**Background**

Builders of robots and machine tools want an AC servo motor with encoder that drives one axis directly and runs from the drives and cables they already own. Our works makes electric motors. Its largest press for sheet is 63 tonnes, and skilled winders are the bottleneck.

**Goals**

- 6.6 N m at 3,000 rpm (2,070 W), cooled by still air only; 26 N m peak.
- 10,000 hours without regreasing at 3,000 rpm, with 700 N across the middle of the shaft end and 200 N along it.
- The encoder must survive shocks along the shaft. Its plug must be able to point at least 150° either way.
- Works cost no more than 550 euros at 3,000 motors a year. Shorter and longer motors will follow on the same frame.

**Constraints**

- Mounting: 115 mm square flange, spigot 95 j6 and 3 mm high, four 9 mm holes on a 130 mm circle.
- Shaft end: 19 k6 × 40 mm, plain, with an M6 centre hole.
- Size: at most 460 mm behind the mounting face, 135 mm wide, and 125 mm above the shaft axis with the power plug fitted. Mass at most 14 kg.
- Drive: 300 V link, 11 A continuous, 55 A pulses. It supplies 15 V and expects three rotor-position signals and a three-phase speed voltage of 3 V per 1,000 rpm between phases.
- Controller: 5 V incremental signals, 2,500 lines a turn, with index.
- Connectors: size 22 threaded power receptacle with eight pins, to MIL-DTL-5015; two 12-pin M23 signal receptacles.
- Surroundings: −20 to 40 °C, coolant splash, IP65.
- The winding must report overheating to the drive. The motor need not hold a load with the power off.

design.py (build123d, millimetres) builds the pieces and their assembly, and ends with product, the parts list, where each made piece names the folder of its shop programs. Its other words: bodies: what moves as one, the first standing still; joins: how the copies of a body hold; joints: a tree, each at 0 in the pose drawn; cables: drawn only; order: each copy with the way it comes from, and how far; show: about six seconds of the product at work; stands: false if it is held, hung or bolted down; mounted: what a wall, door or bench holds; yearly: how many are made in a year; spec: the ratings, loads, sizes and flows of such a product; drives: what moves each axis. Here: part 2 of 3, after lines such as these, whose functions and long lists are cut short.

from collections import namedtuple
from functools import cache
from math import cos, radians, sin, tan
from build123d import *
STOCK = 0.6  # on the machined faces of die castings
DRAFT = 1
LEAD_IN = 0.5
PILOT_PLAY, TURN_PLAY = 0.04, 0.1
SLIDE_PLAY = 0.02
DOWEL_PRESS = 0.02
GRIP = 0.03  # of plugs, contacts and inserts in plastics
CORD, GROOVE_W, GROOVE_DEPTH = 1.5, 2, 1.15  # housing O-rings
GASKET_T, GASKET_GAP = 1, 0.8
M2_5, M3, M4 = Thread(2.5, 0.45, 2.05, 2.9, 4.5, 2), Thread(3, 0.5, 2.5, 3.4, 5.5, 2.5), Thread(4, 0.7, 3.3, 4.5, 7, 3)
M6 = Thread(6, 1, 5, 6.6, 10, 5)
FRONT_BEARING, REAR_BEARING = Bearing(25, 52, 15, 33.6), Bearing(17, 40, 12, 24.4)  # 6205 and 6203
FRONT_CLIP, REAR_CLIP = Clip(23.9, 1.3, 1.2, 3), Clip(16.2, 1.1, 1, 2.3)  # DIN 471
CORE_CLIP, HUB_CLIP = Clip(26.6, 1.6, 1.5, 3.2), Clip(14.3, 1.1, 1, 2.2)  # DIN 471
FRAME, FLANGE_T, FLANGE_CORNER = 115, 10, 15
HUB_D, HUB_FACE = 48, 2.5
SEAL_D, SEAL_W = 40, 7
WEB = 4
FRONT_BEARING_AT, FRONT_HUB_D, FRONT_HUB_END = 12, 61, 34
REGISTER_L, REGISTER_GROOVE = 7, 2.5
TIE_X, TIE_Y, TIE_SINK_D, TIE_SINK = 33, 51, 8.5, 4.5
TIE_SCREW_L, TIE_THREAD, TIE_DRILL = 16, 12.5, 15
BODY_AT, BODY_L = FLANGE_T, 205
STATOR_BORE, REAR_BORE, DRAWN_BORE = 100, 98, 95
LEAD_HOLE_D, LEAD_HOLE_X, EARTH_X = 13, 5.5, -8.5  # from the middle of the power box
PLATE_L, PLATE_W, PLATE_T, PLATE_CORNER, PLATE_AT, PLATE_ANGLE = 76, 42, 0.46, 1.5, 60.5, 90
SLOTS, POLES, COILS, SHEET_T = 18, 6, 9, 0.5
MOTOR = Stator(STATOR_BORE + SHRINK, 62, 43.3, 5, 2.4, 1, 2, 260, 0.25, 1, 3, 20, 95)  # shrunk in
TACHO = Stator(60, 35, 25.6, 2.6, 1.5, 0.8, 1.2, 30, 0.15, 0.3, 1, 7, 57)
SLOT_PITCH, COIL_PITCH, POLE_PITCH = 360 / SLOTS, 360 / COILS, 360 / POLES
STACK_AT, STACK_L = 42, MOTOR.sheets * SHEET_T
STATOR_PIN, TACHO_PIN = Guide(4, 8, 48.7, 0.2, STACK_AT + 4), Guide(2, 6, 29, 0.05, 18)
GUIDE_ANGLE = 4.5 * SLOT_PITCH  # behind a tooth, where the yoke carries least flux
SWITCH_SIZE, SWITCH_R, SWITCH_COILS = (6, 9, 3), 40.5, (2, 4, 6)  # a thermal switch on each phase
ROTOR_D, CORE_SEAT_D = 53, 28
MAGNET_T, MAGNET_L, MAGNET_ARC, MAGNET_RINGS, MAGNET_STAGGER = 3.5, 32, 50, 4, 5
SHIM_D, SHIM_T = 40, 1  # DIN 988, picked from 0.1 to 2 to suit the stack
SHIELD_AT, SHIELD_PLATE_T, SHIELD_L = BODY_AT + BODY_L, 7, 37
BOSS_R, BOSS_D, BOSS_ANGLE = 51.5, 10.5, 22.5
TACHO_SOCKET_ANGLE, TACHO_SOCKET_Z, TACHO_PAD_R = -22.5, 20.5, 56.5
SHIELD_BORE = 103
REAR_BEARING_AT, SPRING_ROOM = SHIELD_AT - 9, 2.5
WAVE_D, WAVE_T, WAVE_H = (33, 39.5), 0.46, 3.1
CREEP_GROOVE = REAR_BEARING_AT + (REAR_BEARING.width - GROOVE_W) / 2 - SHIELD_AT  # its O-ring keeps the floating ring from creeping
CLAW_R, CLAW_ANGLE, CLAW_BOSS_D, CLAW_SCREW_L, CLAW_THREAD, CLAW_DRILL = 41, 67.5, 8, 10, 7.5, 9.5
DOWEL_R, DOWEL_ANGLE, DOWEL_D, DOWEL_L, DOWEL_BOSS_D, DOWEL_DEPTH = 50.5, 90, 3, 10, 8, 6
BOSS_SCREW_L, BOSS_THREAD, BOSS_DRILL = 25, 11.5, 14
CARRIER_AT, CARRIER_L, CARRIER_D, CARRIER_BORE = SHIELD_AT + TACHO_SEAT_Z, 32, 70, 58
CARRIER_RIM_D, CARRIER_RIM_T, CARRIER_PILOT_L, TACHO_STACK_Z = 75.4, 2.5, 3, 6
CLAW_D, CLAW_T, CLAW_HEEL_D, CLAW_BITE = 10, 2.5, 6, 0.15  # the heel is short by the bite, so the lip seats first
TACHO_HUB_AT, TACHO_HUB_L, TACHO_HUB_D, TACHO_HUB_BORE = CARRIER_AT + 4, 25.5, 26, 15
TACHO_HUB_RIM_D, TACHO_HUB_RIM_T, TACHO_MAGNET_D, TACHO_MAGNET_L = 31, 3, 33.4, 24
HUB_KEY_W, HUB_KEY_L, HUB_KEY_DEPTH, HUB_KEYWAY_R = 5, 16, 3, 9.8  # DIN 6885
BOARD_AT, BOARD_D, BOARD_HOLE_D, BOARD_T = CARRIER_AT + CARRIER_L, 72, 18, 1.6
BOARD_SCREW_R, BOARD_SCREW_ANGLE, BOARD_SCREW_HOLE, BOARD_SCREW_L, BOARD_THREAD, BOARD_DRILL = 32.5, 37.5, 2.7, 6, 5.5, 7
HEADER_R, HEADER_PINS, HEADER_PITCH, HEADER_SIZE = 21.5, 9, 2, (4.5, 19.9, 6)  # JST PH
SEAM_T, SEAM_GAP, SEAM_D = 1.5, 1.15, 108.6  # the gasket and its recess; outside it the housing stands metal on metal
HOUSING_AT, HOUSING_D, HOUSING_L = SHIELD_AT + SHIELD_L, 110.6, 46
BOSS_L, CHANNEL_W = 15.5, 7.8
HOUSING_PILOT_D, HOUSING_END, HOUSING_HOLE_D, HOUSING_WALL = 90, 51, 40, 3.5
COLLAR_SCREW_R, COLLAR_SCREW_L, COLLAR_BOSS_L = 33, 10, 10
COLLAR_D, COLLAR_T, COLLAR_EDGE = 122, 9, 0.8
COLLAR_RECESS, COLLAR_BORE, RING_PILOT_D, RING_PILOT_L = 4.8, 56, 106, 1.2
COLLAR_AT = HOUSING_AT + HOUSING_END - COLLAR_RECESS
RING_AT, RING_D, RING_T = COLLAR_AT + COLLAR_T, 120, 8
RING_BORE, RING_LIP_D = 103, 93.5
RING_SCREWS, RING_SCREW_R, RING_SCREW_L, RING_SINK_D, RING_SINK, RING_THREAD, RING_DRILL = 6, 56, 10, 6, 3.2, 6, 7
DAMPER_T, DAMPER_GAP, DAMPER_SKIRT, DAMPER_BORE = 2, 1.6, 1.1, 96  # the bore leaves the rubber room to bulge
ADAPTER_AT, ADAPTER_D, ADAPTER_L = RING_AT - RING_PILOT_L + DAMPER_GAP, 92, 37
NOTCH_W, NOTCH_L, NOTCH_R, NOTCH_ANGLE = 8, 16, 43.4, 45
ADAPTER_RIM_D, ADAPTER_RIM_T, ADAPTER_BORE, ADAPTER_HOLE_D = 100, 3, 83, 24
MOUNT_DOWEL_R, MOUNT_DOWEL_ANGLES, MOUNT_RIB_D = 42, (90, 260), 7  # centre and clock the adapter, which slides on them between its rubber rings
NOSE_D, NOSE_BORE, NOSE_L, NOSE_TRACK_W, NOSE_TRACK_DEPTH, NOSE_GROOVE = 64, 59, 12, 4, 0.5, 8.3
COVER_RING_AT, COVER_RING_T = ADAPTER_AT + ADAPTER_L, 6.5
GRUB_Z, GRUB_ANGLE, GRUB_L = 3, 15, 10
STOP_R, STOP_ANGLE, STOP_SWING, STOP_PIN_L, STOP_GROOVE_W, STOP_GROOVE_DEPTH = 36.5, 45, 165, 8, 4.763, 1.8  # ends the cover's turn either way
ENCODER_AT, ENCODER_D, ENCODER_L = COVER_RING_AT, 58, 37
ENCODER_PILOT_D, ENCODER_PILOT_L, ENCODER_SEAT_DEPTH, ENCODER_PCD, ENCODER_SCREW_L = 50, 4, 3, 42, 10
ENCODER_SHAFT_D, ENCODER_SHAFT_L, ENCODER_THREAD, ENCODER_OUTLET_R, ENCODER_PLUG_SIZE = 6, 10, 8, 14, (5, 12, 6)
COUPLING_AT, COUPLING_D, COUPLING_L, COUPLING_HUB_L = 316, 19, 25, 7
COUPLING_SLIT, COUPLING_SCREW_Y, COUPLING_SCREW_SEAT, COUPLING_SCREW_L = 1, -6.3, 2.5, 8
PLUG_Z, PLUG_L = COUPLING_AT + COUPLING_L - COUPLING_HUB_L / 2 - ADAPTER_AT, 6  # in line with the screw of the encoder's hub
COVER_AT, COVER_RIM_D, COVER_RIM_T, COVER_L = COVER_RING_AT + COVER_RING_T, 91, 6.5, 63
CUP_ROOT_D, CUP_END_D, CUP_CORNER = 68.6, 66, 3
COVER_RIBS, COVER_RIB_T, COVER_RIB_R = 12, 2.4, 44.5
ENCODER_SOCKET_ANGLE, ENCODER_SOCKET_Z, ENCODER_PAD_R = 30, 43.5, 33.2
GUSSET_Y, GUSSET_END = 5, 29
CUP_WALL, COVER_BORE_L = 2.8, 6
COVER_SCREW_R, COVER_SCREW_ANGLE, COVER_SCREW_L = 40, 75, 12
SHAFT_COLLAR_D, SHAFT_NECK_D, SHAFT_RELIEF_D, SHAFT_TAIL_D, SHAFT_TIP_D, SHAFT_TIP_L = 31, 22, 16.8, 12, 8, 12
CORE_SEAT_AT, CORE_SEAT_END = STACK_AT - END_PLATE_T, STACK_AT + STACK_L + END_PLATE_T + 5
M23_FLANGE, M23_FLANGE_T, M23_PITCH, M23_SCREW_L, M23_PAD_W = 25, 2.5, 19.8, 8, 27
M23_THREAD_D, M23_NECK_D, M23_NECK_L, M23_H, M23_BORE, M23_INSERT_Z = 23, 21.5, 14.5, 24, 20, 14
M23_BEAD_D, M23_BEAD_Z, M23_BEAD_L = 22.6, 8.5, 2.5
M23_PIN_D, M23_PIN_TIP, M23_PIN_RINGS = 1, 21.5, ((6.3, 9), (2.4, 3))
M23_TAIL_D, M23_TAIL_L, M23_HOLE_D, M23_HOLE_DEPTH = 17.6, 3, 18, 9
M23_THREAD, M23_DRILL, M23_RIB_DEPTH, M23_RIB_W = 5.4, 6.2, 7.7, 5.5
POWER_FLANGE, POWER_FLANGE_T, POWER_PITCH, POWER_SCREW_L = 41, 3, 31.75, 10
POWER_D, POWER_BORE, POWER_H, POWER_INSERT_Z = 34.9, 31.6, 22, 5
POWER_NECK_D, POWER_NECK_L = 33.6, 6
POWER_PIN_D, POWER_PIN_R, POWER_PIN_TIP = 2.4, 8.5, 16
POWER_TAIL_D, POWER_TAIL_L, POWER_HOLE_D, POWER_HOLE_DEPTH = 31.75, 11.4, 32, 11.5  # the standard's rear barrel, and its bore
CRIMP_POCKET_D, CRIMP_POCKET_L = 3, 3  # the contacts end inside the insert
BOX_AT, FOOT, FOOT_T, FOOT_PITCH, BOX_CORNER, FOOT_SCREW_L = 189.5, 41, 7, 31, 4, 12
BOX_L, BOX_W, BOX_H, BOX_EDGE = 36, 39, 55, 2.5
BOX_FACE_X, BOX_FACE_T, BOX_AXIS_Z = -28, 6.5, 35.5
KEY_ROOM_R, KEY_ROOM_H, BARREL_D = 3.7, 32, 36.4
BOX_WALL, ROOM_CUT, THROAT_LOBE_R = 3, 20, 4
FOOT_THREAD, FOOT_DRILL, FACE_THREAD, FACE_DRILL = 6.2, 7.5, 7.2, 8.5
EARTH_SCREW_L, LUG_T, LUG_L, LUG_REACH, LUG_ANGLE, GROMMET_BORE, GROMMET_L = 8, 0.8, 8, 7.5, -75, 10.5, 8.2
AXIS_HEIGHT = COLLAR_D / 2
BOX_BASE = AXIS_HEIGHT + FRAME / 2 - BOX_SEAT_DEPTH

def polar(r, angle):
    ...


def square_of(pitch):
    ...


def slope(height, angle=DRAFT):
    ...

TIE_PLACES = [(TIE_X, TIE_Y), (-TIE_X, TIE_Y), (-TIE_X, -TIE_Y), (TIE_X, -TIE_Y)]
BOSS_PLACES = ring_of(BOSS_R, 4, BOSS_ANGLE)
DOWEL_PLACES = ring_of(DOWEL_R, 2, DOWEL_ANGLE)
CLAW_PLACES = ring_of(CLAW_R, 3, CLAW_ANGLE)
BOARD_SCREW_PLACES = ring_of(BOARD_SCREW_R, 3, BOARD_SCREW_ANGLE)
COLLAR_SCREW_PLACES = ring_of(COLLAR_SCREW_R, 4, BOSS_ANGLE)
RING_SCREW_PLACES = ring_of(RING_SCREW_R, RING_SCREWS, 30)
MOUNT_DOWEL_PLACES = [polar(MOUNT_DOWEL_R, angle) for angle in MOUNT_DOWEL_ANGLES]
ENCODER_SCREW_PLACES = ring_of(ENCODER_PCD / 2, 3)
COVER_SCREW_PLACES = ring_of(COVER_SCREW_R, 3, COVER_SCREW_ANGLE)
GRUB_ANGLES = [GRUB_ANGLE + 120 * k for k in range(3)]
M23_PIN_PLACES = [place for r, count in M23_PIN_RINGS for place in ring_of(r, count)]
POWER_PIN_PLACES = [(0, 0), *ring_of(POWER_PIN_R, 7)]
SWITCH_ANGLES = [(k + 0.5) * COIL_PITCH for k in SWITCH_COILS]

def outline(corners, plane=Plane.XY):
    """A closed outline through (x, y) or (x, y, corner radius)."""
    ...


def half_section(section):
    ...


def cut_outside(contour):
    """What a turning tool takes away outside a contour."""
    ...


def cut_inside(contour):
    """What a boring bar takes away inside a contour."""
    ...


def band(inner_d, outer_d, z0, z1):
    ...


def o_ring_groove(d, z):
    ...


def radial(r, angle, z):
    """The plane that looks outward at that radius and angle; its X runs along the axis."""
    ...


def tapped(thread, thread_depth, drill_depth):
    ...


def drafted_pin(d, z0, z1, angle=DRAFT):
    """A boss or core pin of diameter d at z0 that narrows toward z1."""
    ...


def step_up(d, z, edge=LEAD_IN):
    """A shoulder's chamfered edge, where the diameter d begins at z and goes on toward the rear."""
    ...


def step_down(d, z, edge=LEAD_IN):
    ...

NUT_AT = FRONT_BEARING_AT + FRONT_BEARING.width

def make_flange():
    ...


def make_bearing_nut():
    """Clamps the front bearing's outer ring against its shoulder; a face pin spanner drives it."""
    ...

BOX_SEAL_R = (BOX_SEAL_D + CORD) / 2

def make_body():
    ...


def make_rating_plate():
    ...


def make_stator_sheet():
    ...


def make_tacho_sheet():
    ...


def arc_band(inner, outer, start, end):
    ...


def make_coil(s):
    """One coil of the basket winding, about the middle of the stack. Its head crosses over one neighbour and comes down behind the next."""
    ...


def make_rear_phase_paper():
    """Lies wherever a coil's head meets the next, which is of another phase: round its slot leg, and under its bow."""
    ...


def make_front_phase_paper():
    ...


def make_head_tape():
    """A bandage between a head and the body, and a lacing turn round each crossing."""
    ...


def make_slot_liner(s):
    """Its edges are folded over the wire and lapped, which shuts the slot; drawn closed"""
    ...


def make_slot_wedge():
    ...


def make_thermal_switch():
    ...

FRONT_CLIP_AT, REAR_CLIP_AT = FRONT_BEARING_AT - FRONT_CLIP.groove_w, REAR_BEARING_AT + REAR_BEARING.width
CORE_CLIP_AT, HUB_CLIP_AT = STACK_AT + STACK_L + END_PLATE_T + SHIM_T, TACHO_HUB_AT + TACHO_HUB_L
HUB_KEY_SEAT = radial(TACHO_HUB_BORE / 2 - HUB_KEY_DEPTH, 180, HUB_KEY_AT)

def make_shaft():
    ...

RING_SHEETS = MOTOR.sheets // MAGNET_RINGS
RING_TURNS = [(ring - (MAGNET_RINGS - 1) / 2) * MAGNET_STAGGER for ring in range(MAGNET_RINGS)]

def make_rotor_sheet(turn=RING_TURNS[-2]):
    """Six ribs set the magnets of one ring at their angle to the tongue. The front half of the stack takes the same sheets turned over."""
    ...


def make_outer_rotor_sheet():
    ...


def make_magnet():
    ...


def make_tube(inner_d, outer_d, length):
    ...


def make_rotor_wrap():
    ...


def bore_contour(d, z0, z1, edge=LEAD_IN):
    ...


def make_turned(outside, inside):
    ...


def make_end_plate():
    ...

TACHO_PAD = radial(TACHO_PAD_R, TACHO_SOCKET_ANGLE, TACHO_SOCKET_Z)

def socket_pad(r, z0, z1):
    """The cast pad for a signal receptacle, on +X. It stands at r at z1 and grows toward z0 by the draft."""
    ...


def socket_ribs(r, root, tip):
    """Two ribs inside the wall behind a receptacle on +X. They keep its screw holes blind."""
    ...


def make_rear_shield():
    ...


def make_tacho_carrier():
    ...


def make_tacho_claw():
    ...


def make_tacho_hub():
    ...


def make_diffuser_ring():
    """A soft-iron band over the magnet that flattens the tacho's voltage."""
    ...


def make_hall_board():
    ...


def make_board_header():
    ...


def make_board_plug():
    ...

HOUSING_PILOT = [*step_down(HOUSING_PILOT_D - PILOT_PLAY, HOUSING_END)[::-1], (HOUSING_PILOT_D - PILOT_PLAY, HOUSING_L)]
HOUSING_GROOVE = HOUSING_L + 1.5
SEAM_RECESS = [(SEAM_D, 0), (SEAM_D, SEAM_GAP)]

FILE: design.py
@cache
def housing_casting():
    shoulder, end, pilot = HOUSING_L + STOCK, HOUSING_END + STOCK, HOUSING_PILOT_D + 2 * STOCK
    ceiling, floor = HOUSING_L - HOUSING_WALL, HOUSING_END - HOUSING_WALL
    with BuildPart() as bulge:
        revolve(cut_inside([(CHANNEL_W + 4.6, -STOCK), (CHANNEL_W + 6.4, ceiling + 1)]), Axis.Z)
    with BuildPart() as linings:  # walls behind the screw channels
        with Locations(*BOSS_PLACES):
            add(bulge.part)
        with Locations(*DOWEL_PLACES):
            add(drafted_pin(DOWEL_BOSS_D + 2 * slope(ceiling, 0.7), ceiling + 1, -STOCK, 0.7))
        Cylinder(SHIELD_BORE / 2 + 1, 4 * HOUSING_L, mode=Mode.INTERSECT)
    with BuildPart() as casting:
        revolve(half_section([(SHIELD_BORE, -STOCK), (HOUSING_D, -STOCK), (HOUSING_D - 2 * slope(shoulder + STOCK), shoulder), (pilot + 0.4, shoulder),
                              (pilot, end), (HOUSING_HOLE_D + 0.4, end), (HOUSING_HOLE_D, floor), (HOUSING_PILOT_D - 8.6, floor, 1.5),
                              (HOUSING_PILOT_D - 8, ceiling, 1), (SHIELD_BORE - 1.8, ceiling, 1.5)]), Axis.Z)
        add(linings.part)
        with Locations(*BOSS_PLACES):
            add(drafted_pin(BOSS_D, -STOCK, BOSS_L))
        with Locations(*COLLAR_SCREW_PLACES):
            add(drafted_pin(2.4 * M4.d, floor + 1, HOUSING_END - COLLAR_BOSS_L, 3))
        with BuildSketch(Plane.XY.offset(BOSS_L)):
            with PolarLocations(BOSS_R + CHANNEL_W / 2, 4, BOSS_ANGLE):
                SlotCenterToCenter(CHANNEL_W, CHANNEL_W)
        extrude(amount=HOUSING_END - BOSS_L, taper=-DRAFT, mode=Mode.SUBTRACT)
        with Locations(*BOSS_PLACES):
            add(drafted_pin(M4.clear - 0.5, -STOCK, BOSS_L, 1.5), mode=Mode.SUBTRACT)
    return casting.part


def make_tacho_housing():
    with BuildPart() as housing:
        add(housing_casting())
        revolve(band(0, 2 * FRAME, -1, 0), Axis.Z, mode=Mode.SUBTRACT)
        revolve(cut_inside(SEAM_RECESS), Axis.Z, mode=Mode.SUBTRACT)
        revolve(cut_outside([(0, HOUSING_END + 1), (0, HOUSING_END), *HOUSING_PILOT]), Axis.Z, mode=Mode.SUBTRACT)
        revolve(o_ring_groove(HOUSING_PILOT_D, HOUSING_GROOVE), Axis.Z, mode=Mode.SUBTRACT)
        with Locations(*BOSS_PLACES):
            Hole(M4.clear / 2)
        with Locations(*DOWEL_PLACES):
            Hole((DOWEL_D + 0.03) / 2, DOWEL_DEPTH)
        with Locations(*COLLAR_SCREW_PLACES):
            Hole(M4.d / 2)
    return housing.part


def seam_gasket_shape():
    """The sealing band passes on the inner side of each screw."""
    with BuildSketch() as shape:
        Circle(SEAM_D / 2)
        Circle(SHIELD_BORE / 2, mode=Mode.SUBTRACT)
        with Locations(*BOSS_PLACES):
            Circle(BOSS_D / 2)
        with Locations(*DOWEL_PLACES):
            Circle(DOWEL_BOSS_D / 2)
            Circle(DOWEL_D / 2 + 0.1, mode=Mode.SUBTRACT)
        Circle(SEAM_D / 2 - 0.3, mode=Mode.INTERSECT)
        with PolarLocations(BOSS_R + M4.d / 2, 4, BOSS_ANGLE):
            SlotCenterToCenter(M4.d, M4.d + 0.2, mode=Mode.SUBTRACT)
    return shape.sketch


def make_seam_gasket():
    with BuildPart() as gasket:
        extrude(seam_gasket_shape(), SEAM_T)
    return gasket.part


# Damped encoder mount

COLLAR_FLOOR = COLLAR_T - RING_PILOT_L
COLLAR_OUTSIDE = [*step_up(COLLAR_D, 0), *step_down(COLLAR_D, COLLAR_T, COLLAR_EDGE)]
COLLAR_FRONT = [(HOUSING_PILOT_D + 2 * LEAD_IN, 0), (HOUSING_PILOT_D, LEAD_IN), (HOUSING_PILOT_D, COLLAR_RECESS), (COLLAR_BORE, COLLAR_RECESS)]
COLLAR_REAR = [(COLLAR_BORE, COLLAR_FLOOR), (RING_PILOT_D, COLLAR_FLOOR), (RING_PILOT_D, COLLAR_T - 0.3), (RING_PILOT_D + 0.6, COLLAR_T)]


def make_collar():
    with BuildPart() as collar:
        add(make_turned(COLLAR_OUTSIDE, COLLAR_FRONT + COLLAR_REAR))
        with Locations(*COLLAR_SCREW_PLACES):
            Hole(M4.clear / 2)
        with Locations(*MOUNT_DOWEL_PLACES):
            Hole((DOWEL_D - DOWEL_PRESS) / 2)
        with Locations(*[(*place, COLLAR_T) for place in RING_SCREW_PLACES]):
            add(tapped(M3, RING_THREAD, RING_DRILL), mode=Mode.SUBTRACT)
    return collar.part


RING_FLOOR = 2 * DAMPER_GAP + ADAPTER_RIM_T - RING_PILOT_L
RING_OUTSIDE = [*step_up(RING_PILOT_D - PILOT_PLAY, 0.2 - RING_PILOT_L, 0.3), (RING_PILOT_D - PILOT_PLAY, 0), *step_up(RING_D, 0, COLLAR_EDGE), *step_down(RING_D, RING_T)]
RING_INSIDE = [(RING_BORE + 0.6, 0.2 - RING_PILOT_L), (RING_BORE, 0.5 - RING_PILOT_L), (RING_BORE, RING_FLOOR), (RING_LIP_D, RING_FLOOR), (RING_LIP_D, RING_T)]


def make_clamp_ring():
    with BuildPart() as ring:
        add(make_turned(RING_OUTSIDE, RING_INSIDE))
        with Locations(*[(*place, RING_T) for place in RING_SCREW_PLACES]):
            CounterBoreHole(M3.clear / 2, RING_SINK_D / 2, RING_SINK)
    return ring.part


def make_damping_ring():
    with BuildPart() as ring:
        revolve(half_section([(DAMPER_BORE, 0), (RING_BORE, 0, 0.5), (RING_BORE, DAMPER_T + DAMPER_SKIRT), (ADAPTER_RIM_D, DAMPER_T + DAMPER_SKIRT),
                              (ADAPTER_RIM_D, DAMPER_T), (DAMPER_BORE, DAMPER_T)]), Axis.Z)
    return ring.part


NOSE_END = ADAPTER_L + NOSE_L
ADAPTER_OUTSIDE = [*step_down(NOSE_D - TURN_PLAY, NOSE_END)[::-1], (NOSE_D - TURN_PLAY, ADAPTER_L), *step_down(ADAPTER_D, ADAPTER_L, 0.3)[::-1],
                   (ADAPTER_D, ADAPTER_RIM_T)]
ADAPTER_RIM = [*step_up(ADAPTER_RIM_D, 0, 0.3), (ADAPTER_RIM_D, ADAPTER_RIM_T)]
ENCODER_SEAT = [(NOSE_BORE + 0.6, NOSE_END), (NOSE_BORE, NOSE_END - 0.3), (NOSE_BORE, ADAPTER_L + ENCODER_SEAT_DEPTH),
                (ENCODER_PILOT_D + PILOT_PLAY + 2 * LEAD_IN, ADAPTER_L + ENCODER_SEAT_DEPTH), (ENCODER_PILOT_D + PILOT_PLAY, ADAPTER_L + ENCODER_SEAT_DEPTH - LEAD_IN),
                (ENCODER_PILOT_D + PILOT_PLAY, ADAPTER_L)]
NOSE_TRACK_Z = ADAPTER_L + GRUB_Z - NOSE_TRACK_W / 2
PLUG_MOUTH = Plane((-ADAPTER_D / 2, COUPLING_SCREW_Y, PLUG_Z), x_dir=(0, 0, 1), z_dir=(-1, 0, 0))


@cache
def adapter_casting():
    s, wall, seat = STOCK, ADAPTER_L - WEB, ADAPTER_L + ENCODER_SEAT_DEPTH
    with BuildPart() as casting:
        revolve(half_section([
            (ADAPTER_BORE, -s), (ADAPTER_RIM_D + 2 * s + 0.3, -s), (ADAPTER_RIM_D + 2 * s, ADAPTER_RIM_T + s), (ADAPTER_D + s + 1, ADAPTER_RIM_T + s, 0.8),
            (ADAPTER_D + s, ADAPTER_L + s), (NOSE_D + s + 0.6, ADAPTER_L + s, 0.8), (NOSE_D + s, NOSE_END + s), (NOSE_BORE - s, NOSE_END + s),
            (NOSE_BORE - s - 0.8, seat + s, 0.8), (ENCODER_PILOT_D - 2 * s, seat + s), (ENCODER_PILOT_D - 2 * s - 0.6, ADAPTER_L + s, 0.8),
            (ADAPTER_HOLE_D + 0.4, ADAPTER_L + s), (ADAPTER_HOLE_D, wall), (ADAPTER_BORE - 1.4, wall, 2)]), Axis.Z)
        with BuildSketch(Plane.XY.offset(ADAPTER_L - NOTCH_L)):
            with PolarLocations(NOTCH_R + NOTCH_W / 2, 3, NOTCH_ANGLE):
                RectangleRounded(NOTCH_W, NOTCH_W, 0.8)
        extrude(amount=NOTCH_L + 1, taper=-DRAFT, mode=Mode.SUBTRACT)
        with Locations(*MOUNT_DOWEL_PLACES):
            add(drafted_pin(MOUNT_RIB_D + 2 * slope(wall), wall + 1, -s))
    return casting.part


def make_adapter():
    with BuildPart() as adapter:
        add(adapter_casting())
        revolve(cut_outside([(0, -1), (0, 0), *ADAPTER_RIM]), Axis.Z, mode=Mode.SUBTRACT)
        revolve(cut_outside([(0, NOSE_END + 1), (0, NOSE_END), *ADAPTER_OUTSIDE]), Axis.Z, mode=Mode.SUBTRACT)
        revolve(cut_inside(ENCODER_SEAT), Axis.Z, mode=Mode.SUBTRACT)
        revolve(o_ring_groove(NOSE_D, ADAPTER_L + NOSE_GROOVE), Axis.Z, mode=Mode.SUBTRACT)
        revolve(band(NOSE_D - 2 * NOSE_TRACK_DEPTH, NOSE_D, NOSE_TRACK_Z, NOSE_TRACK_Z + NOSE_TRACK_W), Axis.Z, mode=Mode.SUBTRACT)
        with Locations(*ENCODER_SCREW_PLACES):
            Hole(M4.clear / 2)
        with Locations(*MOUNT_DOWEL_PLACES):
            Hole((DOWEL_D + SLIDE_PLAY) / 2, DOWEL_DEPTH)
        with BuildSketch(Plane.XY.offset(ADAPTER_L)):
            SlotArc(Edge.make_circle(STOP_R, start_angle=STOP_ANGLE - STOP_SWING, end_angle=STOP_ANGLE + STOP_SWING), STOP_GROOVE_W)
        extrude(amount=STOP_GROOVE_DEPTH, dir=(0, 0, -1), mode=Mode.SUBTRACT)
        with Locations(PLUG_MOUTH):
            Hole(M6.d / 2, PLUG_L + 3)  # lets the key reach the coupling
    return adapter.part


COVER_RING_OUTSIDE = [*step_up(ADAPTER_D, 0, 0.3), *step_down(ADAPTER_D, COVER_RING_T, 0.3)]
COVER_RING_INSIDE = bore_contour(NOSE_D, 0, COVER_RING_T)


def make_cover_ring():
    """Turns on the adapter, so that the receptacle can be pointed, and is locked by three set screws."""
    with BuildPart() as ring:
        add(make_turned(COVER_RING_OUTSIDE, COVER_RING_INSIDE))
        with Locations(*COVER_SCREW_PLACES):
            Hole(M3.d / 2)
        with Locations(polar(STOP_R, STOP_ANGLE)):
            Hole((DOWEL_D - DOWEL_PRESS) / 2)
        with Locations(*[radial(ADAPTER_D / 2, angle, GRUB_Z) for angle in GRUB_ANGLES]):
            Hole(M3.d / 2, 16)
    return ring.part


# Encoder cover

COVER_RIM = [*step_up(COVER_RIM_D, 0, 0.3), (COVER_RIM_D, COVER_RIM_T + 1)]
COVER_SEAT = [(NOSE_D + 2 * LEAD_IN, 0), (NOSE_D, LEAD_IN), (NOSE_D, COVER_BORE_L)]
ENCODER_PAD = radial(ENCODER_PAD_R, ENCODER_SOCKET_ANGLE, ENCODER_SOCKET_Z)


def cover_rib(top_r, end_r, end_z):
    """A rib on +X that falls from the rim to the cup."""
    foot, run = CUP_END_D / 2 - 1.5, end_z - COVER_RIM_T
    with BuildPart() as rib:
        for z, r, t in ((COVER_RIM_T - 1, top_r + (top_r - end_r) / run, COVER_RIB_T + 2 * slope(run, 0.6)), (end_z, end_r, COVER_RIB_T)):
            add(outline([(foot, -t / 2), (r, -t / 2, 0.7), (r, t / 2, 0.7), (foot, t / 2)], Plane.XY.offset(z)).face())
        loft(ruled=True)
    return rib.part


@cache
def cover_casting():
    rib_end = COVER_L - CUP_CORNER - 0.5
    rib, gusset = cover_rib(COVER_RIB_R, CUP_END_D / 2 - 0.1, rib_end), cover_rib(COVER_RIB_R, ENCODER_PAD_R + 0.6, GUSSET_END)
    with BuildPart() as room:
        revolve(cut_inside([(NOSE_D - 2 * STOCK + 0.3, -STOCK), (CUP_END_D - 2 * CUP_WALL, COVER_L - CUP_WALL, 1.5)]), Axis.Z)
        add(socket_ribs(ENCODER_PAD_R, COVER_L - 1, ENCODER_L - COVER_RING_T + 0.7), rotation=(0, 0, ENCODER_SOCKET_ANGLE), mode=Mode.SUBTRACT)
    with BuildPart() as casting:
        revolve(cut_inside([(COVER_RIM_D + 2 * STOCK + 0.3, -STOCK), (COVER_RIM_D + 2 * STOCK, COVER_RIM_T), (CUP_ROOT_D, COVER_RIM_T, 1.5), (CUP_END_D, COVER_L, CUP_CORNER)]), Axis.Z)
        with PolarLocations(0, COVER_RIBS - 1, ENCODER_SOCKET_ANGLE + 360 / COVER_RIBS, 360 - 360 / COVER_RIBS):
            add(rib)
        with PolarLocations(0, 1, ENCODER_SOCKET_ANGLE):
            add(socket_pad(ENCODER_PAD_R + 0.3, 1, rib_end))
            with GridLocations(0, 2 * GUSSET_Y, 1, 2):
                add(gusset)
        add(room.part, mode=Mode.SUBTRACT)
        with Locations(*COVER_SCREW_PLACES):
            add(drafted_pin(M3.clear - 0.4, -STOCK, COVER_RIM_T, 2), mode=Mode.SUBTRACT)
    return casting.part


def make_encoder_cover():
    with BuildPart() as cover:
        add(cover_casting())
        revolve(cut_outside([(0, -1), (0, 0), *COVER_RIM]), Axis.Z, mode=Mode.SUBTRACT)
        revolve(cut_inside(COVER_SEAT), Axis.Z, mode=Mode.SUBTRACT)
        with Locations(*COVER_SCREW_PLACES):
            Hole(M3.clear / 2)
        with BuildSketch(ENCODER_PAD):
            with Locations((-M23_PAD_W / 2, 0)):
                Rectangle(COVER_L, 2 * M23_PAD_W, align=(Align.MIN, Align.CENTER))
        extrude(amount=3, mode=Mode.SUBTRACT)
        with Locations(ENCODER_PAD):
            Hole(M23_HOLE_D / 2, M23_HOLE_DEPTH)
            with Locations(*square_of(M23_PITCH)):
                add(tapped(M2_5, M23_THREAD, M23_DRILL), mode=Mode.SUBTRACT)
    return cover.part


# Power box

BOX_FACE = Plane((BOX_FACE_X, 0, BOX_AXIS_Z), x_dir=(0, 0, 1), z_dir=(-1, 0, 0))
BOX_SIDE = Plane.XZ


def box_room_corners():
    x, y = BOX_L / 2 - BOX_WALL, BOX_W / 2 - BOX_WALL
    quarter = [(x, ROOM_CUT - x), (ROOM_CUT - y, y)]
    half = quarter + [(-u, v) for u, v in reversed(quarter)]
    return [(u, v, 3) for u, v in half + [(-u, -v) for u, v in half]]


@cache
def box_room():
    with BuildPart() as room:
        extrude(outline(box_room_corners(), Plane.XY.offset(-STOCK)), BOX_H - BOX_WALL + STOCK, dir=(0, 0, 1), taper=1.3)
        fillet(room.edges().group_by(Axis.Z)[-1], 1.2)
    return room.part


@cache
def box_throat():
    """The way from the receptacle into the room; two lobes core the upper corners."""
    mouth, length = POWER_HOLE_D - STOCK, -BOX_FACE_X - 2
    with BuildPart() as throat:
        with Locations(BOX_FACE.offset(STOCK).reverse()):
            add(drafted_pin(mouth, 0, length, 2))
            with PolarLocations(mouth / 2 - 0.9, 2, -45, 180):
                add(drafted_pin(2 * THROAT_LOBE_R, 0, length, 1.5))
    return throat.part


def key_recess(open_end, top):
    """Room for a foot screw and its key, at +X and -Y; it opens to the side and toward open_end."""
    x, y = FOOT_PITCH / 2 - KEY_ROOM_R, FOOT_PITCH / 2 - KEY_ROOM_R
    with BuildPart() as recess:
        extrude(outline([(x, FOOT_T), (open_end, FOOT_T), (open_end, top), (x, top)], BOX_SIDE.offset(y)), FOOT / 2 - y + 1, dir=(0, -1, 0), taper=-DRAFT)
        fillet(recess.edges().filter_by(Axis.Z).group_by(Axis.Y)[-1].sort_by(Axis.X)[0], KEY_ROOM_R - 0.3)
    return recess.part


@cache
def box_casting():
    """Parted in its plane of symmetry, so every face leans in toward the sides."""
    front, back, chin = BOX_FACE_X + BOX_FACE_T, BOX_L / 2, BOX_AXIS_Z - POWER_FLANGE / 2
    with BuildPart() as face:
        extrude(outline([(BOX_FACE_X - STOCK, chin), (front, chin), (front, chin + POWER_FLANGE), (BOX_FACE_X - STOCK, chin + POWER_FLANGE)], BOX_SIDE),
                POWER_FLANGE / 2, dir=(0, -1, 0), taper=DRAFT)
        fillet(face.edges().filter_by(Axis.X).group_by(Axis.Y)[0], BOX_CORNER)
    with BuildPart() as front_recess:  # roofed by the wall round the receptacle's barrel
        add(key_recess(FOOT, KEY_ROOM_H).mirror(Plane.YZ))
        with Locations(BOX_FACE):
            Cylinder(BARREL_D / 2, 2 * BOX_L, mode=Mode.SUBTRACT)
    with BuildPart() as column:
        extrude(outline([(-back, 1), (back, 1), (back, BOX_H, BOX_EDGE + 0.5), (front - 1, BOX_H), (front - 1, chin + 1), (-back, chin + 1)], BOX_SIDE),
                BOX_W / 2, dir=(0, -1, 0), taper=DRAFT)
        fillet(column.edges().filter_by(Axis.X).group_by(Axis.Y)[0].sort_by(Axis.Z)[-1], BOX_EDGE)
        add(key_recess(FOOT, BOX_H + 1), mode=Mode.SUBTRACT)
        add(front_recess.part, mode=Mode.SUBTRACT)
    with BuildPart() as foot:
        extrude(outline([(-FOOT / 2, -STOCK), (FOOT / 2, -STOCK), (FOOT / 2, FOOT_T + 0.3), (-FOOT / 2, FOOT_T + 0.3)], BOX_SIDE), FOOT / 2, dir=(0, -1, 0), taper=DRAFT)
        fillet(foot.edges().filter_by(Axis.Z).group_by(Axis.Y)[0], BOX_CORNER)
    with BuildPart() as casting:
        add([face.part, column.part, foot.part])
        mirror(about=BOX_SIDE)
        add([box_room(), box_throat()], mode=Mode.SUBTRACT)
    return casting.part


def make_power_box():
    with BuildPart() as box:
        add(box_casting())
        split(bisect_by=Plane.XY)
        split(bisect_by=BOX_FACE, keep=Keep.BOTTOM)
        with Locations(BOX_FACE):
            Hole(POWER_HOLE_D / 2, POWER_HOLE_DEPTH)
            with Locations(*square_of(POWER_PITCH)):
                add(tapped(M3, FACE_THREAD, FACE_DRILL), mode=Mode.SUBTRACT)
        with Locations(*[(*place, FOOT_T) for place in square_of(FOOT_PITCH)]):
            Hole(M3.clear / 2, FOOT_T + 0.5)
    return box.part


# Bought parts


def key_socket(key, z):
    with BuildSketch(Plane.XY.offset(z)) as socket:
        RegularPolygon(key / 2, 6, major_radius=False)
    return socket.sketch


def make_cap_screw(t, length):
    """ISO 4762."""
    with BuildPart() as screw:
        revolve(cut_inside([*step_up(t.d, -length, 0.12 * t.d), (t.d, 0), (t.head_d, 0), *step_down(t.head_d, t.d, 0.09 * t.d)]), Axis.Z)
        extrude(key_socket(t.key, t.d), -0.55 * t.d, mode=Mode.SUBTRACT)
    return screw.part


def make_set_screw(t, length):
    """ISO 4026."""
    with BuildPart() as screw:
        revolve(cut_inside([*step_up(t.d, -length, 0.12 * t.d), (t.d, 0)]), Axis.Z)
        extrude(key_socket(t.d / 2, 0), -min(0.78 * t.d, 0.6 * length), mode=Mode.SUBTRACT)
    return screw.part


def make_dowel(d, length):
    """ISO 2338."""
    with BuildPart() as dowel:
        revolve(cut_inside([*step_up(d, 0, d / 10), *step_down(d, length, d / 10)]), Axis.Z)
    return dowel.part


def make_parallel_key():
    """DIN 6885 A."""
    with BuildPart() as key:
        with BuildSketch():
            SlotOverall(HUB_KEY_L, HUB_KEY_W)
        extrude(amount=HUB_KEY_W)
    return key.part


def raceway(b, play):
    middle, d = b.width / 2, b.split + play  # balls, cage and seals are drawn as one with the outer ring
    return [(d, middle - 3), (d - 2.5, middle - 1.5), (d - 2.5, middle + 1.5), (d, middle + 3)]


def make_inner_ring(b):
    return make_turned([(b.split, 0), *raceway(b, 0), (b.split, b.width)], bore_contour(b.bore, 0, b.width, 0.6))


def make_outer_ring(b):
    with BuildPart() as ring:
        revolve(half_section([(b.split + 0.1, 0.4), (b.outer - 7, 0.4), (b.outer - 7, 0), *step_up(b.outer, 0, 0.6), *step_down(b.outer, b.width, 0.6),
                              (b.outer - 7, b.width), (b.outer - 7, b.width - 0.4), (b.split + 0.1, b.width - 0.4), *reversed(raceway(b, 0.1))]), Axis.Z)
    return ring.part


def make_circlip(clip):
    r, lug = clip.groove_d / 2, clip.rim + 0.6
    with BuildPart() as ring:
        with BuildSketch():
            add(arc_band(r, r + clip.rim, 8, 352))
            for start in (8, 334):
                add(arc_band(r, r + lug, start, start + 18))
            with Locations(*[polar(r + lug / 2, side * 17) for side in (1, -1)]):
                Circle(clip.rim / 4, mode=Mode.SUBTRACT)
        extrude(amount=clip.t)
    return ring.part


def make_wave_spring():
    rise = (WAVE_H - WAVE_T) / 2  # 5 high when free; drawn only 0.3 into each of its seats
    rims = [Edge.make_spline([(*polar(d / 2, a), rise * (1 + cos(radians(3 * a)))) for a in range(0, 360, 10)], periodic=True) for d in WAVE_D]
    with BuildPart() as spring:
        add(Solid.extrude(Face.make_surface_from_curves(*rims), (0, 0, WAVE_T)))
    return spring.part


def make_shaft_seal():
    lip = FRONT_BEARING.bore
    with BuildPart() as seal:
        revolve(half_section([(SEAL_D + 0.2, 0, 0.5), (SEAL_D + 0.2, SEAL_W), (SEAL_D - 3, SEAL_W), (SEAL_D - 3, 2.4), (lip + 4, 2.4), (lip + 4, 5.8), (lip + 1.5, 6),
                              (lip - 0.4, 4.8), (lip + 1, 3), (lip + 1, 0.4), (lip + 5, 0.4), (lip + 6, 1.2), (SEAL_D - 4.5, 1.2), (SEAL_D - 3.5, 0)]), Axis.Z)
    return seal.part


def make_cord_ring(r):
    with BuildPart() as ring:
        Torus(r, CORD / 2)
    return ring.part


def make_o_ring(seat_d, way=1):
    """way: 1 in the groove of a spigot, -1 in that of a bore."""
    return make_cord_ring(seat_d / 2 - way * (GROOVE_DEPTH - CORD / 2))


def make_flange_gasket(size, pitch, hole_d, t):
    with BuildPart() as gasket:
        with BuildSketch():
            RectangleRounded(size, size, (size - pitch) / 2)
            Circle(hole_d / 2, mode=Mode.SUBTRACT)
            with Locations(*square_of(pitch)):
                Circle(t.d / 2 + 0.1, mode=Mode.SUBTRACT)
        extrude(amount=GASKET_T)
    return gasket.part


def make_shell(size, flange_t, pitch, t, barrel, bore, tail_d, tail_l, insert_z, key_w):
    """A square-flange receptacle, its mouth toward +Z, with the key that clocks the plug."""
    height = barrel[-1][1]
    with BuildPart() as shell:
        with BuildSketch():
            RectangleRounded(size, size, (size - pitch) / 2)
            with Locations(*square_of(pitch)):
                Circle(t.d / 2 + 0.1, mode=Mode.SUBTRACT)
        extrude(amount=flange_t)
        revolve(cut_inside([(tail_d, -tail_l), (tail_d, flange_t), *barrel]), Axis.Z)
        revolve(cut_inside([(tail_d - 1.6, -tail_l), (tail_d - 1.6, insert_z - 2), (bore, insert_z - 2), (bore, height)]), Axis.Z, mode=Mode.SUBTRACT)
        with Locations((-bore / 2 - 0.1, 0, insert_z)):
            Box(key_w / 2, key_w, height - insert_z - 1.5, align=(Align.MIN, Align.CENTER, Align.MIN))
    return shell.part


def make_insert(bore, tail_d, tail_l, insert_z, pin_d, places):
    with BuildPart() as insert:
        revolve(cut_inside([(tail_d - 1.6 + GRIP, -tail_l), (tail_d - 1.6 + GRIP, insert_z - 2), (bore, insert_z - 2), (bore, insert_z)]), Axis.Z)
        with Locations(*places):
            Hole((pin_d - GRIP) / 2)
    return insert.part

def make_power_insert():
    with BuildPart() as insert:
        add(make_insert(POWER_BORE, POWER_TAIL_D, POWER_TAIL_L, POWER_INSERT_Z, POWER_PIN_D, POWER_PIN_PLACES))
        with Locations(*[(*place, -POWER_TAIL_L) for place in POWER_PIN_PLACES]):
            Hole(CRIMP_POCKET_D / 2, CRIMP_POCKET_L)
    return insert.part


def make_pin(d, tail, tip):
    with BuildPart() as pin:
        revolve(cut_inside([(d, -tail), (d, tip, 0.4 * d)]), Axis.Z)
    return pin.part


def make_encoder():
    with BuildPart() as encoder:
        revolve(cut_inside([*step_up(ENCODER_PILOT_D, 0, 0.3), (ENCODER_PILOT_D, ENCODER_PILOT_L), *step_up(ENCODER_D, ENCODER_PILOT_L),
                            (ENCODER_D, ENCODER_PILOT_L + 6), (ENCODER_D - 2, ENCODER_PILOT_L + 6), (ENCODER_D - 2, ENCODER_L, 2)]), Axis.Z)
        with Locations(Plane.XY.reverse()):
            Hole(ENCODER_SHAFT_D / 2 + 0.02, 2 * ENCODER_SHAFT_L)
            with Locations(*ENCODER_SCREW_PLACES):
                Hole(M4.d / 2, ENCODER_THREAD)
        with Locations((*polar(ENCODER_OUTLET_R, ENCODER_SOCKET_ANGLE), ENCODER_L)):
            Box(*ENCODER_PLUG_SIZE[:2], 2 * ENCODER_PLUG_SIZE[2] - 2, rotation=(0, 0, ENCODER_SOCKET_ANGLE), mode=Mode.SUBTRACT)
    return encoder.part


def make_encoder_plug():
    with BuildPart() as plug:
        Box(ENCODER_PLUG_SIZE[0] + GRIP, *ENCODER_PLUG_SIZE[1:], align=(Align.CENTER, Align.CENTER, Align.MIN))
    return plug.part


def make_encoder_shaft():
    with BuildPart() as shaft:
        revolve(cut_inside([*step_up(ENCODER_SHAFT_D, -ENCODER_SHAFT_L, 0.3), (ENCODER_SHAFT_D, 2 * ENCODER_SHAFT_L - 0.05)]), Axis.Z)
    return shaft.part


COUPLING_HUBS = (COUPLING_HUB_L / 2, COUPLING_L - COUPLING_HUB_L / 2)
COUPLING_SEATS = [Plane((-COUPLING_SCREW_SEAT, COUPLING_SCREW_Y, z), x_dir=(0, 0, 1), z_dir=(-1, 0, 0)) for z in COUPLING_HUBS]


def make_coupling():
    """Each hub is slit, and a screw across the slit draws it shut on its shaft."""
    folds, rear = 5, COUPLING_L - COUPLING_HUB_L
    pitch = (rear - COUPLING_HUB_L) / (folds + 0.5)
    with BuildPart() as coupling:
        add(make_turned([*step_up(COUPLING_D, 0, 0.3), *step_down(COUPLING_D, COUPLING_L, 0.3)],
                        [(SHAFT_TIP_D + 1, 0), (SHAFT_TIP_D, 0.5), (SHAFT_TIP_D, COUPLING_HUB_L), (COUPLING_D - 7, COUPLING_HUB_L), (COUPLING_D - 7, rear),
                         (ENCODER_SHAFT_D, rear), (ENCODER_SHAFT_D, COUPLING_L - 0.5), (ENCODER_SHAFT_D + 1, COUPLING_L)]))
        for k in range(folds + 1):
            z = COUPLING_HUB_L + k * pitch
            revolve(band(COUPLING_D - 6, COUPLING_D + 1, z, z + pitch / 2), Axis.Z, mode=Mode.SUBTRACT)
        with Locations(*[(0, -COUPLING_D / 2, z) for z in COUPLING_HUBS]):
            Box(COUPLING_SLIT, COUPLING_D, COUPLING_HUB_L, mode=Mode.SUBTRACT)
        with Locations(*COUPLING_SEATS):
            add(drafted_pin(M2_5.head_d + 0.3, 0, COUPLING_D / 2, 0), mode=Mode.SUBTRACT)
            Hole(M2_5.clear / 2, COUPLING_SCREW_SEAT)
            Hole(M2_5.d / 2, COUPLING_D)
    return coupling.part


def make_grommet():
    with BuildPart() as grommet:
        revolve(half_section([(GROMMET_BORE, -GROMMET_L), (LEAD_HOLE_D + 0.4, -GROMMET_L), (LEAD_HOLE_D + 0.4, 0), (LEAD_HOLE_D + 2.5, 0), (LEAD_HOLE_D + 2.5, 1.5, 0.5),
                              (GROMMET_BORE, 1.5, 1)]), Axis.Z)
    return grommet.part


def make_earth_lug():
    with BuildPart() as lug:
        with BuildSketch():
            Circle(M4.d)
            Rectangle(LUG_REACH, 4, align=(Align.MIN, Align.CENTER))
            Circle(M4.d / 2 + 0.15, mode=Mode.SUBTRACT)
        extrude(amount=LUG_T)
        with Locations((LUG_REACH, 0)):
            Cylinder(2, LUG_L, align=(Align.CENTER, Align.CENTER, Align.MIN))
    return lug.part


# Places in the product: the motor lies along X, the shaft end to the left


def station(x, angle=0):
    return Location(Plane((x, 0, AXIS_HEIGHT), x_dir=(0, 0, 1), z_dir=(1, 0, 0))) * Rot(0, 0, angle)


def spot(x, r, angle):
    up, side = polar(r, angle)
    return [x, -side, AXIS_HEIGHT + up]


def heading(angle, along=0, out=0, around=0):
    up, side = list(Vector(out, around).rotate(Axis.Z, angle))[:2]
    return list(Vector(along, -side, up).normalized())


FORWARD = Rot(180, 0, 0)  # turns a screw's head toward the shaft end
BOX_PLACE = Pos(BOX_AT, 0, BOX_BASE)
POWER_PLACE = BOX_PLACE * Location(BOX_FACE.offset(GASKET_GAP))
M23_PLACES = [station(SHIELD_AT) * Location(TACHO_PAD.offset(GASKET_GAP)), station(COVER_AT) * Location(ENCODER_PAD.offset(GASKET_GAP))]
UNDER_FLANGE = Pos(0, 0, -(GASKET_GAP + GASKET_T) / 2)
STACK_MIDDLE, TACHO_STACK_AT = STACK_AT + STACK_L / 2, CARRIER_AT + TACHO_STACK_Z
TACHO_MIDDLE = TACHO_STACK_AT + TACHO.sheets * SHEET_T / 2
HEAD_END, TACHO_HEAD_END = STACK_AT + STACK_L + MOTOR.head, TACHO_STACK_AT + TACHO.sheets * SHEET_T + TACHO.head
HEADER_PLACE = station(BOARD_AT + BOARD_T, TACHO_SOCKET_ANGLE) * Pos(HEADER_R, 0)
DAMPER_SINK = (DAMPER_T - DAMPER_GAP) / 2
TAPE_ANGLE = (SLOT_PITCH - COIL_PITCH) / 2  # puts the lacing on the crossings
MAGNET_PLACES = [(STACK_AT + (ring + 0.5) * RING_SHEETS * SHEET_T - MAGNET_L / 2, turn + pole * POLE_PITCH) for ring, turn in enumerate(RING_TURNS) for pole in range(POLES)]
ROTOR_SHEET_PLACES = [station(STACK_AT + k * SHEET_T) * (Pos(Z=SHEET_T) * FORWARD if RING_TURNS[k // RING_SHEETS] < 0 else Pos()) for k in range(MOTOR.sheets)]

if __name__ == "__main__":
    stator_sheet, rotor_sheet, outer_rotor_sheet, tacho_sheet = make_stator_sheet(), make_rotor_sheet(), make_outer_rotor_sheet(), make_tacho_sheet()
    coil, tacho_coil, liner, tacho_liner = make_coil(MOTOR), make_coil(TACHO), make_slot_liner(MOTOR), make_slot_liner(TACHO)
    front_paper, rear_paper, tape, switch = make_front_phase_paper(), make_rear_phase_paper(), make_head_tape(), make_thermal_switch()
    wedge, magnet = make_slot_wedge(), make_magnet()
    end_plate, claw, damper, dowel = make_end_plate(), make_tacho_claw(), make_damping_ring(), make_dowel(DOWEL_D, DOWEL_L)
    screw = cache(make_cap_screw)
    grub = make_set_screw(M3, GRUB_L)
    power_shell = make_shell(POWER_FLANGE, POWER_FLANGE_T, POWER_PITCH, M3, [(POWER_NECK_D, POWER_FLANGE_T), (POWER_NECK_D, POWER_NECK_L), *step_up(POWER_D, POWER_NECK_L, 0.6),
                             *step_down(POWER_D, POWER_H, 0.6)], POWER_BORE, POWER_TAIL_D, POWER_TAIL_L, POWER_INSERT_Z, 2)
    power_pin = make_pin(POWER_PIN_D, POWER_TAIL_L - CRIMP_POCKET_L, POWER_PIN_TIP)
    bead = [(M23_NECK_D, M23_BEAD_Z), (M23_BEAD_D, M23_BEAD_Z + 0.5), (M23_BEAD_D, M23_BEAD_Z + M23_BEAD_L - 0.5), (M23_NECK_D, M23_BEAD_Z + M23_BEAD_L)]
    signal_shell = make_shell(M23_FLANGE, M23_FLANGE_T, M23_PITCH, M2_5, [(M23_NECK_D, M23_FLANGE_T), *bead, (M23_NECK_D, M23_NECK_L), *step_up(M23_THREAD_D, M23_NECK_L),
                              *step_down(M23_THREAD_D, M23_H)], M23_BORE, M23_TAIL_D, M23_TAIL_L, M23_INSERT_Z, 1.5)
    signal_insert = make_insert(M23_BORE, M23_TAIL_D, M23_TAIL_L, M23_INSERT_Z, M23_PIN_D, M23_PIN_PLACES)
    signal_pin = make_pin(M23_PIN_D, M23_TAIL_L + 1, M23_PIN_TIP)
    signal_gasket = make_flange_gasket(M23_FLANGE, M23_PITCH, M23_HOLE_D, M2_5)

    assembly = Compound(children=[
        station(BODY_AT) * make_body(),  # Body-1
        station(0) * make_flange(),  # Flange-1
        station(0) * Location(radial(FRAME / 2, PLATE_ANGLE, PLATE_AT)) * make_rating_plate(),  # Rating plate-1
        *[station(STACK_AT + k * SHEET_T) * stator_sheet for k in range(MOTOR.sheets)],  # Stator sheet
        *[station(STACK_MIDDLE, k * SLOT_PITCH) * liner for k in range(SLOTS)],  # Slot liner
        *[station(STACK_MIDDLE, k * COIL_PITCH) * coil for k in range(COILS)],  # Stator coil
        *[station(STACK_MIDDLE, k * SLOT_PITCH) * Pos(MOTOR.bore / 2 + MOTOR.tip + MOTOR.wedge / 2, 0) * wedge for k in range(SLOTS)],  # Slot wedge
        *[station(STACK_MIDDLE, k * COIL_PITCH) * front_paper for k in range(COILS)],  # Front phase paper
        *[station(STACK_MIDDLE, k * COIL_PITCH) * rear_paper for k in range(COILS)],  # Rear phase paper
        *[station(STACK_MIDDLE, TAPE_ANGLE) * way * tape for way in (FORWARD, Pos())],  # Head tape
        station(0) * Location(radial(STATOR_PIN.tip_r, GUIDE_ANGLE, STATOR_PIN.z)) * make_dowel(STATOR_PIN.d, STATOR_PIN.length),  # Stator pin-1
        *[station(HEAD_END, angle) * Pos(SWITCH_R, 0) * switch for angle in SWITCH_ANGLES],  # Thermal switch
        station(0) * make_shaft(),  # Shaft-1
        *[station(x) * end_plate for x in (CORE_SEAT_AT, STACK_AT + STACK_L)],  # Rotor end plate
        *[place * rotor_sheet for place in ROTOR_SHEET_PLACES[RING_SHEETS:-RING_SHEETS]],  # Rotor sheet
        *[place * outer_rotor_sheet for place in ROTOR_SHEET_PLACES[:RING_SHEETS] + ROTOR_SHEET_PLACES[-RING_SHEETS:]],  # Outer rotor sheet
        *[station(x, angle) * magnet for x, angle in MAGNET_PLACES],  # Rotor magnet
        station(STACK_AT) * make_rotor_wrap(),  # Rotor wrap-1
        station(CORE_CLIP_AT - SHIM_T) * make_tube(CORE_SEAT_D + 0.1, SHIM_D, SHIM_T),  # Core shim-1
        station(CORE_CLIP_AT) * make_circlip(CORE_CLIP),  # Core circlip-1
        station(FRONT_BEARING_AT) * make_inner_ring(FRONT_BEARING),  # Front bearing inner ring-1
        station(FRONT_BEARING_AT) * make_outer_ring(FRONT_BEARING),  # Front bearing outer ring-1
        station(NUT_AT) * make_bearing_nut(),  # Bearing nut-1
        station(FRONT_BEARING_AT - FRONT_CLIP.t) * make_circlip(FRONT_CLIP),  # Front circlip-1
        station(HUB_FACE) * make_shaft_seal(),  # Shaft seal-1
        station(FLANGE_T + REGISTER_GROOVE + GROOVE_W / 2) * make_o_ring(STATOR_BORE),  # Flange O ring-1
        station(REAR_BEARING_AT) * make_inner_ring(REAR_BEARING),  # Rear bearing inner ring-1
        station(REAR_BEARING_AT) * make_outer_ring(REAR_BEARING),  # Rear bearing outer ring-1
        station(REAR_CLIP_AT) * make_circlip(REAR_CLIP),  # Rear circlip-1
        station(REAR_CLIP_AT - (WAVE_H - SPRING_ROOM) / 2) * make_wave_spring(),  # Wave spring-1
        station(SHIELD_AT + CREEP_GROOVE + GROOVE_W / 2) * make_o_ring(REAR_BEARING.outer, -1),  # Bearing O ring-1
        station(SHIELD_AT) * make_rear_shield(),  # Rear shield-1
        station(SHIELD_AT - REGISTER_GROOVE - GROOVE_W / 2) * make_o_ring(REAR_BORE),  # Shield O ring-1
        *[station(TIE_SINK) * Pos(*place) * FORWARD * screw(M4, TIE_SCREW_L) for place in TIE_PLACES],  # Shield screw
        *[station(SHIELD_AT + SHIELD_PLATE_T) * Pos(*place) * screw(M4, TIE_SCREW_L) for place in TIE_PLACES],  # Shield screw
        station(0) * Location(HUB_KEY_SEAT) * make_parallel_key(),  # Tacho key-1
        station(TACHO_HUB_AT, 180) * make_tacho_hub(),  # Tacho hub-1
        station(HUB_CLIP_AT) * make_circlip(HUB_CLIP),  # Tacho circlip-1
        station(TACHO_HUB_AT + TACHO_HUB_RIM_T) * make_tube(TACHO_HUB_D, TACHO_MAGNET_D, TACHO_MAGNET_L),  # Tacho magnet-1
        station(TACHO_HUB_AT + TACHO_HUB_RIM_T) * make_diffuser_ring(),  # Diffuser ring-1
        station(CARRIER_AT) * make_tacho_carrier(),  # Tacho carrier-1
        station(CARRIER_AT) * Location(radial(TACHO_PIN.tip_r, GUIDE_ANGLE, TACHO_PIN.z)) * make_dowel(TACHO_PIN.d, TACHO_PIN.length),  # Tacho pin-1
        *[station(TACHO_STACK_AT + k * SHEET_T) * tacho_sheet for k in range(TACHO.sheets)],  # Tacho sheet
        *[station(TACHO_MIDDLE, k * SLOT_PITCH) * tacho_liner for k in range(SLOTS)],  # Tacho liner
        *[station(TACHO_MIDDLE, k * COIL_PITCH) * tacho_coil for k in range(COILS)],  # Tacho coil
        *[station(CARRIER_AT) * Pos(*place) * claw for place in CLAW_PLACES],  # Tacho claw
        *[station(CARRIER_AT + CARRIER_RIM_T + CLAW_T) * Pos(*place) * screw(M3, CLAW_SCREW_L) for place in CLAW_PLACES],  # Claw screw
        station(BOARD_AT) * make_hall_board(),  # Hall board-1
        HEADER_PLACE * make_board_header(),  # Board header-1
        HEADER_PLACE * make_board_plug(),  # Board plug-1
        *[station(BOARD_AT + BOARD_T) * Pos(*place) * screw(M2_5, BOARD_SCREW_L) for place in BOARD_SCREW_PLACES],  # Board screw
        *[station(SHIELD_AT + SHIELD_L - DOWEL_L / 2) * Pos(*place) * dowel for place in DOWEL_PLACES],  # Dowel
        station(HOUSING_AT + (SEAM_GAP - SEAM_T) / 2) * make_seam_gasket(),  # Housing gasket-1
        station(HOUSING_AT) * make_tacho_housing(),  # Tacho housing-1
        *[station(HOUSING_AT + BOSS_L) * Pos(*place) * screw(M4, BOSS_SCREW_L) for place in BOSS_PLACES],  # Housing screw
        station(HOUSING_AT + HOUSING_GROOVE + GROOVE_W / 2) * make_o_ring(HOUSING_PILOT_D),  # Collar O ring-1
        station(COLLAR_AT) * make_collar(),  # Collar-1
        *[station(COLLAR_AT + COLLAR_FLOOR) * Pos(*place) * screw(M4, COLLAR_SCREW_L) for place in COLLAR_SCREW_PLACES],  # Collar screw
        *[station(COLLAR_AT + COLLAR_RECESS) * Pos(*place) * dowel for place in MOUNT_DOWEL_PLACES],  # Dowel
        station(COLLAR_AT + COLLAR_FLOOR - DAMPER_SINK) * damper,  # Damping ring-1
        station(RING_AT + RING_FLOOR + DAMPER_SINK) * FORWARD * damper,  # Damping ring-2
        station(ADAPTER_AT) * make_adapter(),  # Adapter-1
        station(RING_AT) * make_clamp_ring(),  # Clamp ring-1
        *[station(RING_AT + RING_T - RING_SINK) * Pos(*place) * screw(M3, RING_SCREW_L) for place in RING_SCREW_PLACES],  # Clamp screw
        station(ADAPTER_AT) * Location(PLUG_MOUTH.offset(-1)) * make_set_screw(M6, PLUG_L),  # Screw plug-1
        station(COUPLING_AT) * make_coupling(),  # Coupling-1
        *[station(COUPLING_AT) * Location(seat) * screw(M2_5, COUPLING_SCREW_L) for seat in COUPLING_SEATS],  # Coupling screw
        station(ENCODER_AT) * make_encoder(),  # Encoder-1
        station(ENCODER_AT) * make_encoder_shaft(),  # Encoder shaft-1
        station(ENCODER_AT + ENCODER_L - ENCODER_PLUG_SIZE[2] + 1, ENCODER_SOCKET_ANGLE) * Pos(ENCODER_OUTLET_R, 0) * make_encoder_plug(),  # Encoder plug-1
        *[station(ENCODER_AT - WEB) * Pos(*place) * FORWARD * screw(M4, ENCODER_SCREW_L) for place in ENCODER_SCREW_PLACES],  # Encoder screw
        station(COVER_RING_AT) * make_cover_ring(),  # Cover ring-1
        station(COVER_AT - STOP_PIN_L, STOP_ANGLE) * Pos(STOP_R, 0) * make_dowel(DOWEL_D, STOP_PIN_L),  # Stop pin-1
        *[station(COVER_RING_AT) * Location(radial(NOSE_D / 2 - NOSE_TRACK_DEPTH + GRUB_L, angle, GRUB_Z)) * grub for angle in GRUB_ANGLES],  # Ring set screw
        station(COVER_RING_AT + NOSE_GROOVE + GROOVE_W / 2) * make_o_ring(NOSE_D),  # Cover O ring-1
        station(COVER_AT) * make_encoder_cover(),  # Encoder cover-1
        *[station(COVER_AT + COVER_RIM_T) * Pos(*place) * screw(M3, COVER_SCREW_L) for place in COVER_SCREW_PLACES],  # Cover screw
        *[place * UNDER_FLANGE * signal_gasket for place in M23_PLACES],  # Signal gasket
        *[place * signal_shell for place in M23_PLACES],  # Signal receptacle
        *[place * signal_insert for place in M23_PLACES],  # Signal insert
        *[place * Pos(*pin) * signal_pin for place in M23_PLACES for pin in M23_PIN_PLACES],  # Signal pin
        *[place * Pos(*hole, M23_FLANGE_T) * screw(M2_5, M23_SCREW_L) for place in M23_PLACES for hole in square_of(M23_PITCH)],  # Signal screw
        Pos(BOX_AT + LEAD_HOLE_X, 0, BOX_BASE) * make_grommet(),  # Grommet-1
        Pos(BOX_AT + EARTH_X, 0, BOX_BASE) * Rot(0, 0, LUG_ANGLE) * make_earth_lug(),  # Earth lug-1
        Pos(BOX_AT + EARTH_X, 0, BOX_BASE + LUG_T) * screw(M4, EARTH_SCREW_L),  # Earth screw-1
        BOX_PLACE * Pos(Z=CORD / 2 - GROOVE_DEPTH) * make_cord_ring(BOX_SEAL_R),  # Box O ring-1
        BOX_PLACE * make_power_box(),  # Power box-1
        *[BOX_PLACE * Pos(*place, FOOT_T) * screw(M3, FOOT_SCREW_L) for place in square_of(FOOT_PITCH)],  # Box screw
        POWER_PLACE * UNDER_FLANGE * make_flange_gasket(POWER_FLANGE - 1, POWER_PITCH, POWER_HOLE_D, M3),  # Power gasket-1
        POWER_PLACE * power_shell,  # Power receptacle-1
        POWER_PLACE * make_power_insert(),  # Power insert-1
        *[POWER_PLACE * Pos(*pin) * power_pin for pin in POWER_PIN_PLACES],  # Power pin
